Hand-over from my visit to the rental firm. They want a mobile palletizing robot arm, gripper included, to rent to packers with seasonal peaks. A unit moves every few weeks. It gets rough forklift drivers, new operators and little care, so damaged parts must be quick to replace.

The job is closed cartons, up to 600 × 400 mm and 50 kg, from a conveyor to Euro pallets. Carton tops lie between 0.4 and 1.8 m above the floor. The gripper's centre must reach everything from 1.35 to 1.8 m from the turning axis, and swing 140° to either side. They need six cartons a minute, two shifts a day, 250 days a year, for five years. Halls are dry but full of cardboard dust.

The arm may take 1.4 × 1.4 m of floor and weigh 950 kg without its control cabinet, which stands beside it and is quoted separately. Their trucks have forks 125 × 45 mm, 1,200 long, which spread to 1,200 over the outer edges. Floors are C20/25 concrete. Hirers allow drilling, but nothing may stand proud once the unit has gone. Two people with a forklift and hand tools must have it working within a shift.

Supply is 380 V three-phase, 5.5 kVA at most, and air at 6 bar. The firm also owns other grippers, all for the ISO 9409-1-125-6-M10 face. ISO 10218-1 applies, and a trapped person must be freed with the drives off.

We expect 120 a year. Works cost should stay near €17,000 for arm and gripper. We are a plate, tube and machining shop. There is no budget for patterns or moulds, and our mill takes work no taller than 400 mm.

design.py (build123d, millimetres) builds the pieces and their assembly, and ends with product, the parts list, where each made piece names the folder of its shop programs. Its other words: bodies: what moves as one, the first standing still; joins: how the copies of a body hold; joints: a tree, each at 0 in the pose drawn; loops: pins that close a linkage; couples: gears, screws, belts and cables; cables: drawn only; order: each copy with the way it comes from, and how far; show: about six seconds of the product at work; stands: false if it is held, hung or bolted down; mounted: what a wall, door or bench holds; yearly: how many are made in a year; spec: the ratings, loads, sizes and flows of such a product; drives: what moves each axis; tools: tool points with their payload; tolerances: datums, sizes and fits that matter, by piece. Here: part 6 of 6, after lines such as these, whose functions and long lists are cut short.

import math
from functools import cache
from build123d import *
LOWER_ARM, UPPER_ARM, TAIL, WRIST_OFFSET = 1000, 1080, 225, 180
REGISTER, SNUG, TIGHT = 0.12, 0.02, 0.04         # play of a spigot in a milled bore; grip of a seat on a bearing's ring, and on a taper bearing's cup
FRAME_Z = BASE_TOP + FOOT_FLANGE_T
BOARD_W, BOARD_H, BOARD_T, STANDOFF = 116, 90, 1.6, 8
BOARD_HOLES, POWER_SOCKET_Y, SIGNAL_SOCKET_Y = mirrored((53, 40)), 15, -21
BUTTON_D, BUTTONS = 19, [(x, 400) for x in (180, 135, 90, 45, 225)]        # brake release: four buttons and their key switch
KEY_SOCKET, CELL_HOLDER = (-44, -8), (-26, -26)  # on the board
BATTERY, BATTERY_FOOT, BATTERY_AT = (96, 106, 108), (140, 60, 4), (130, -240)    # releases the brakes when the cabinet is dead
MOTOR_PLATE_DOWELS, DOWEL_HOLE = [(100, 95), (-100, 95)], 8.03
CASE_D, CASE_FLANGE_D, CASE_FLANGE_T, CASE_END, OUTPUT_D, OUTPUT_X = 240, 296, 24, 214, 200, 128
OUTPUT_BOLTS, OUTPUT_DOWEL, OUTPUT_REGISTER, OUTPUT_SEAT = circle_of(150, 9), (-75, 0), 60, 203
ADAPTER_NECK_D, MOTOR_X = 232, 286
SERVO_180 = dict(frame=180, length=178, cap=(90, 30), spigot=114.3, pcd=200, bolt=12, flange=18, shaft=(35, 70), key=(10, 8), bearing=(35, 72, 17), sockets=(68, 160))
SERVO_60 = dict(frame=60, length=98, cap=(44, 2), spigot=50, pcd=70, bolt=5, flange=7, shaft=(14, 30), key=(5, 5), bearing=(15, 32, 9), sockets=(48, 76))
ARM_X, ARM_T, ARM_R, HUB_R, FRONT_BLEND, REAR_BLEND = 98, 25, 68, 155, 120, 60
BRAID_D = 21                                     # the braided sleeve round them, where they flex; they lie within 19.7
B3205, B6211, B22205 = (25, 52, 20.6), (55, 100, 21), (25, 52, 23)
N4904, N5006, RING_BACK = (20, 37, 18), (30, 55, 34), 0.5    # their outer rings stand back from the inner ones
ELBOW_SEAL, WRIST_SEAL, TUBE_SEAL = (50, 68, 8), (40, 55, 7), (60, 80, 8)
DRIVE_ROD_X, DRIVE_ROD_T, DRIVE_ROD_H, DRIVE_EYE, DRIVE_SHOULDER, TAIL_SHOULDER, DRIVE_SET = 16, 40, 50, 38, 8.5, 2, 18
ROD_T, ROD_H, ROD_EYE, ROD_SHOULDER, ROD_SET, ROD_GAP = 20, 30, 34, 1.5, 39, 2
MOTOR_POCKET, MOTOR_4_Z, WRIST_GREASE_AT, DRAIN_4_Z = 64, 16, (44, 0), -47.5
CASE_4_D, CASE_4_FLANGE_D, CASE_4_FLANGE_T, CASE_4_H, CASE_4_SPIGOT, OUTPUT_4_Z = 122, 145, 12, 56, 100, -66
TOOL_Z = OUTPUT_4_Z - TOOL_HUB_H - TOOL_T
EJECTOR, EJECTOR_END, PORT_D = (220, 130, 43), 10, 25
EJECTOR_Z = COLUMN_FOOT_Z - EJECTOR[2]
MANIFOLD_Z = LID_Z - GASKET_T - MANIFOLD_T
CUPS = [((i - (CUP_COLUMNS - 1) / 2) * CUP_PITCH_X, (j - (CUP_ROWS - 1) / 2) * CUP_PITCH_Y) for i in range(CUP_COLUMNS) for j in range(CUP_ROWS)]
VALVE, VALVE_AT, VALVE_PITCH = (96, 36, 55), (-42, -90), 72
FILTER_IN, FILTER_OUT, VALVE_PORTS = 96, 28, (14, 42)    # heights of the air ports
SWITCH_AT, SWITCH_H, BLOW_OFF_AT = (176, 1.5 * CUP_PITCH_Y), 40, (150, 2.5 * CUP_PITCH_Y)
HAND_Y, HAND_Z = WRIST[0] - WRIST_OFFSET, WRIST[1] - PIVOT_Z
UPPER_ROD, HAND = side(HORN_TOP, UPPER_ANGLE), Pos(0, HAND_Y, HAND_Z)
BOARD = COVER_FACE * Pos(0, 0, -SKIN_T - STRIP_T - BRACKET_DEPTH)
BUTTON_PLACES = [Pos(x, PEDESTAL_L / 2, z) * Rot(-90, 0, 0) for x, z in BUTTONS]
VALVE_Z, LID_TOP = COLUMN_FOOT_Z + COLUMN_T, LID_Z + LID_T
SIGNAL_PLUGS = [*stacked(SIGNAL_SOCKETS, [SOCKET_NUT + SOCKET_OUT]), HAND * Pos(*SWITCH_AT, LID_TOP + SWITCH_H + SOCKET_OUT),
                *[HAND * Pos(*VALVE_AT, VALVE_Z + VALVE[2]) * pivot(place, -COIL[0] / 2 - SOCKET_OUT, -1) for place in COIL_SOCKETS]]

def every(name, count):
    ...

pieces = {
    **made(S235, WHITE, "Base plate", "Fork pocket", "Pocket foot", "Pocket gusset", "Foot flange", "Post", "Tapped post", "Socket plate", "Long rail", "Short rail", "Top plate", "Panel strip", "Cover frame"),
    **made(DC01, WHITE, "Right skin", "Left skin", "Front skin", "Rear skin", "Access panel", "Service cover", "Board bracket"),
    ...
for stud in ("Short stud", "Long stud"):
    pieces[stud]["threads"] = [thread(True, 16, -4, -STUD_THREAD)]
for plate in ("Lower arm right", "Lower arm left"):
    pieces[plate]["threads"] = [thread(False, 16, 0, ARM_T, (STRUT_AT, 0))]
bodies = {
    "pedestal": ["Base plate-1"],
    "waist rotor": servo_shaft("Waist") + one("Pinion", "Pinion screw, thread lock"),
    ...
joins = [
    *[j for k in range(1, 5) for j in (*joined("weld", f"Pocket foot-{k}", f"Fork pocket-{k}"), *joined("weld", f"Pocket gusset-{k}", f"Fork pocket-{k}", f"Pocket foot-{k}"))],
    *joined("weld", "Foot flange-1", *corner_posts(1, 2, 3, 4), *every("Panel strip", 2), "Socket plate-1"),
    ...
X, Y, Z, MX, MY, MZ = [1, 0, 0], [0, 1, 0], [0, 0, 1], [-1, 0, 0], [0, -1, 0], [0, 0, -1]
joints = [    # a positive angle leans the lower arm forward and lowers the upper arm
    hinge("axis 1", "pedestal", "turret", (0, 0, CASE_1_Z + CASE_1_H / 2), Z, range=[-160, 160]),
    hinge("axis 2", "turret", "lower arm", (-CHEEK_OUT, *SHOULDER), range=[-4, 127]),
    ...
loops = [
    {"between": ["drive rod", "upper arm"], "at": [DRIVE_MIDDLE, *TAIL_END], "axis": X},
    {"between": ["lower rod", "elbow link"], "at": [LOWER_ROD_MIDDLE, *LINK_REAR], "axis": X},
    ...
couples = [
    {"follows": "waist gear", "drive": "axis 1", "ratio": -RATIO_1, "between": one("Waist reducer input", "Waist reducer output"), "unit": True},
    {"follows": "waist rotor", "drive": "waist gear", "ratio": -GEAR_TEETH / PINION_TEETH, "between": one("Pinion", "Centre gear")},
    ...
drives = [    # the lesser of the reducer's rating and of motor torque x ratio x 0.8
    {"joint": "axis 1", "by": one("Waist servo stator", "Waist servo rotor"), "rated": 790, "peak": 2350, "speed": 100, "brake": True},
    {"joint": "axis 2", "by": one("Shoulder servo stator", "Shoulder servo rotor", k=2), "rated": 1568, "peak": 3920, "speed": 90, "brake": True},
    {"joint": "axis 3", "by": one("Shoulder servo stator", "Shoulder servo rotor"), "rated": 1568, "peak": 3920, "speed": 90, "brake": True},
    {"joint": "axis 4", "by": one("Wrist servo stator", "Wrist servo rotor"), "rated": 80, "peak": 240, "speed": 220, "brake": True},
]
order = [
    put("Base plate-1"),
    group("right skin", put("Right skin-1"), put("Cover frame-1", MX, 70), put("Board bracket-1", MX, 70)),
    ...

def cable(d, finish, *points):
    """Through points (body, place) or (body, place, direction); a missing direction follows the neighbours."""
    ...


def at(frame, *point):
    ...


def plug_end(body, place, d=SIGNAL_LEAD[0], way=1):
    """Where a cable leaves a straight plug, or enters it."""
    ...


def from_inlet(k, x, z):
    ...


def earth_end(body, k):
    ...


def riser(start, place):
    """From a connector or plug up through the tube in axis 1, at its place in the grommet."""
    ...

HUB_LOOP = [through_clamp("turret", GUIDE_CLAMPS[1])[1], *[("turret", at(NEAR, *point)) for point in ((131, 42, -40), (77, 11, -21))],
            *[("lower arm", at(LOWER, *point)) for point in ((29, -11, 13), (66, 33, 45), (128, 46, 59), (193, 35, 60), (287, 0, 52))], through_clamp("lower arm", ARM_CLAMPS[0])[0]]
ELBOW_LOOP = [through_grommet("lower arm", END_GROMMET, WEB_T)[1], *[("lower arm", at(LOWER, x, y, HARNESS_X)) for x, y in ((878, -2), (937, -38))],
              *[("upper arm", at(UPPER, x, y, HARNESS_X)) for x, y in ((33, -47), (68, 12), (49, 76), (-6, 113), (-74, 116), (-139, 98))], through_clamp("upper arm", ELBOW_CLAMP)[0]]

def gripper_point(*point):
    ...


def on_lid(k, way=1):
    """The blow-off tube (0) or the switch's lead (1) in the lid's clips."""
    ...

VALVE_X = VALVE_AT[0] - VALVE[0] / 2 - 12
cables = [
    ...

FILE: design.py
    *[cable(BRAID_D, "grey fabric", *loop) for loop in (HUB_LOOP, ELBOW_LOOP)],
    cable(8, "clear", (*gripper_point(VALVE_X, VALVE_AT[1], VALVE_Z + VALVE_PORTS[1]), MX), gripper_point(-190, -88, -185), gripper_point(-222, -45, -200), gripper_point(-185, -5, -280),
          (*gripper_point(-EJECTOR[0] / 2 - EJECTOR_END - 5, 0, EJECTOR_Z + EJECTOR[2] / 2), X)),
    cable(8, "black rubber", (*gripper_point(VALVE_X, VALVE_AT[1], VALVE_Z + VALVE_PORTS[0]), MX), gripper_point(-175, -80, -254), gripper_point(-212, -25, -275), gripper_point(-190, 15, -305), *on_lid(0, -1),
          gripper_point(74, 144, -309), gripper_point(83, 190, -303), gripper_point(106, 220, -293), gripper_point(139, 214, -286), (*gripper_point(BLOW_OFF_AT[0], BLOW_OFF_AT[1] + 30, LID_TOP + 33), MY)),
    cable(4, "grey rubber", plug_end("gripper", SIGNAL_PLUGS[4]), *[gripper_point(*point) for point in ((183, 90, -218), (205, 90, -217), (214, 90, -245), (210, 95, -288), (185, 110, -308), (150, 112, -311))],
          *on_lid(1), gripper_point(-155, -15, -309), gripper_point(-150, -55, -265), gripper_point(-135, -72, -210), plug_end("gripper", SIGNAL_PLUGS[6], way=-1)),
    cable(5, "green rubber", from_inlet(0, 0, 0), ("pedestal", (125, 215, 215)), ("pedestal", (130, 185, 100)), earth_end("pedestal", 0)),
    cable(5, "green rubber", *riser(from_inlet(0, 0, 17), 8), ("turret", (12, 22, 1300)), ("turret", (45, 85, 1290)), ("turret", (105, 95, 1262)), earth_end("turret", 1)),
    *[cable(3, "grey rubber", ("pedestal", at(BOARD, KEY_SOCKET[0], KEY_SOCKET[1] + 2.5 * ((k + 2) % 6), STANDOFF + BOARD_T + 1), X), ("pedestal", at(BOARD, -20, 8 + 4 * k, 34)),
            ("pedestal", at(BOARD, 110, 22 + 4 * k, 20)), ("pedestal", (x + 30, 180, z - 30)), ("pedestal", at(place, 0, 0, -28), Y)) for k, (place, (x, z)) in enumerate(zip(BUTTON_PLACES, BUTTONS))],
    cable(8, "grey rubber", from_inlet(0, 13, -7), ("pedestal", (200, 170, 262)), ("pedestal", (318, 20, 275)), ("pedestal", at(BOARD, BOARD_W / 2 - 6, POWER_SOCKET_Y, STANDOFF + BOARD_T + 1), MY)),
    cable(6, "grey rubber", from_inlet(1, 0, -11), ("pedestal", (120, 170, 225)), ("pedestal", (316, 20, 245)), ("pedestal", at(BOARD, BOARD_W / 2 - 6, SIGNAL_SOCKET_Y, STANDOFF + BOARD_T + 1), MY)),
    cable(5, "grey rubber", ("pedestal", (BATTERY_AT[0] + BATTERY[0] / 2, BATTERY_AT[1] + 18, FRAME_Z + 78), X), ("pedestal", (290, -212, 190)),
          ("pedestal", at(BOARD, 6 - BOARD_W / 2, POWER_SOCKET_Y, STANDOFF + BOARD_T + 1), Y)),
]


def fits(z, *bores):
    """Bores (place, diameter) that are held to H7."""
    return {"features": [{"at": [*place, z], "d": d, "size": "H7"} for place, d in bores]}


tolerances = {
    **{name: {"features": [{"at": [x, y, 6], "size": "H7", "position": 0.03} for x, y in MOTOR_PLATE_DOWELS]} for name in ("Base flange", "Motor plate")},
    "Drive rod": fits(DRIVE_ROD_T / 2, ((0, 0), N5006[1] - SNUG), ((LOWER_ARM, 0), B22205[1] - SNUG)),
    **{name: fits(ROD_T / 2, *[((x, 0), N4904[1] - TIGHT) for x in (0, length)]) for name, length in (("Lower levelling rod", LOWER_ARM), ("Upper levelling rod", UPPER_ARM))},
    "Lower arm right": fits(ARM_T / 2, ((0, 0), B6211[1]), ((LOWER_ARM, 0), ELBOW_SEAL[0])),
    "Lower arm left": fits(ARM_T / 2, ((0, 0), OUTPUT_REGISTER), ((LOWER_ARM, 0), ELBOW_SEAL[0])),
    "Motor adapter": {"features": [{"at": [0, 0, z], "d": d, "size": "H7", "position": 0.03} for z, d in ((CASE_END - 8, CASE_D), (MOTOR_X - 8, SERVO_180["spigot"]))]},
    "Wrist body": {"features": [{"at": [0, 0, z], "d": d, "size": "H7", "position": 0.02} for z, d in ((4, CASE_4_SPIGOT), (MOTOR_4_Z - 2, SERVO_60["spigot"]))]},
    "together": [["Turret floor", "Right cheek"], ["Turret floor", "Left cheek"], ["Stop bar", "Right cheek"], ["Wrist body", "Wrist horn"]],
}
product = {
    "name": "Mobile palletizing robot arm, four axes, 50 kg",
    "yearly": 120,
    "pieces": pieces, "bodies": bodies, "joins": joins, "joints": joints, "loops": loops, "couples": couples, "drives": drives,
    "tools": [{"on": "Tool flange-1", "at": [0, HAND_Y, HAND_Z + TOOL_Z], "payload_kg": 50}],
    "cables": cables,
    "stands": False, "mounted": every("Floor anchor", 4) + every("Anchor packer", 4),    # it stands on its feet to be set up, and is screwed down to work
    "order": order,
    "show": [
        {"move": {"axis 2": 70, "axis 3": 22}, "seconds": 1.3},
        {"move": {"axis 2": 35, "axis 3": -20}, "seconds": 1},
        {"move": {"axis 1": 150, "axis 4": -240}, "seconds": 1.9},
        {"move": {"axis 2": 100, "axis 3": 38}, "seconds": 1.2},
        {"move": {"axis 2": 35, "axis 3": -20}, "seconds": 1},
        {"move": {"axis 1": 0, "axis 2": 0, "axis 3": 0, "axis 4": 0}, "seconds": 1.9}],
    "tolerances": tolerances,
    "spec": {"grams": 800000, "volts": 380, "watts": 5500,
             # 0.6 bar below the air's pressure: a vacuum
             "flows": [{"of": "air", "bar": 0.6, "in": list(at(HAND, *CUPS[0], MANIFOLD_Z - 10)), "out": list(at(HAND, 0, 0, EJECTOR_Z + EJECTOR[2] / 2)), "bore": 5}]},
}
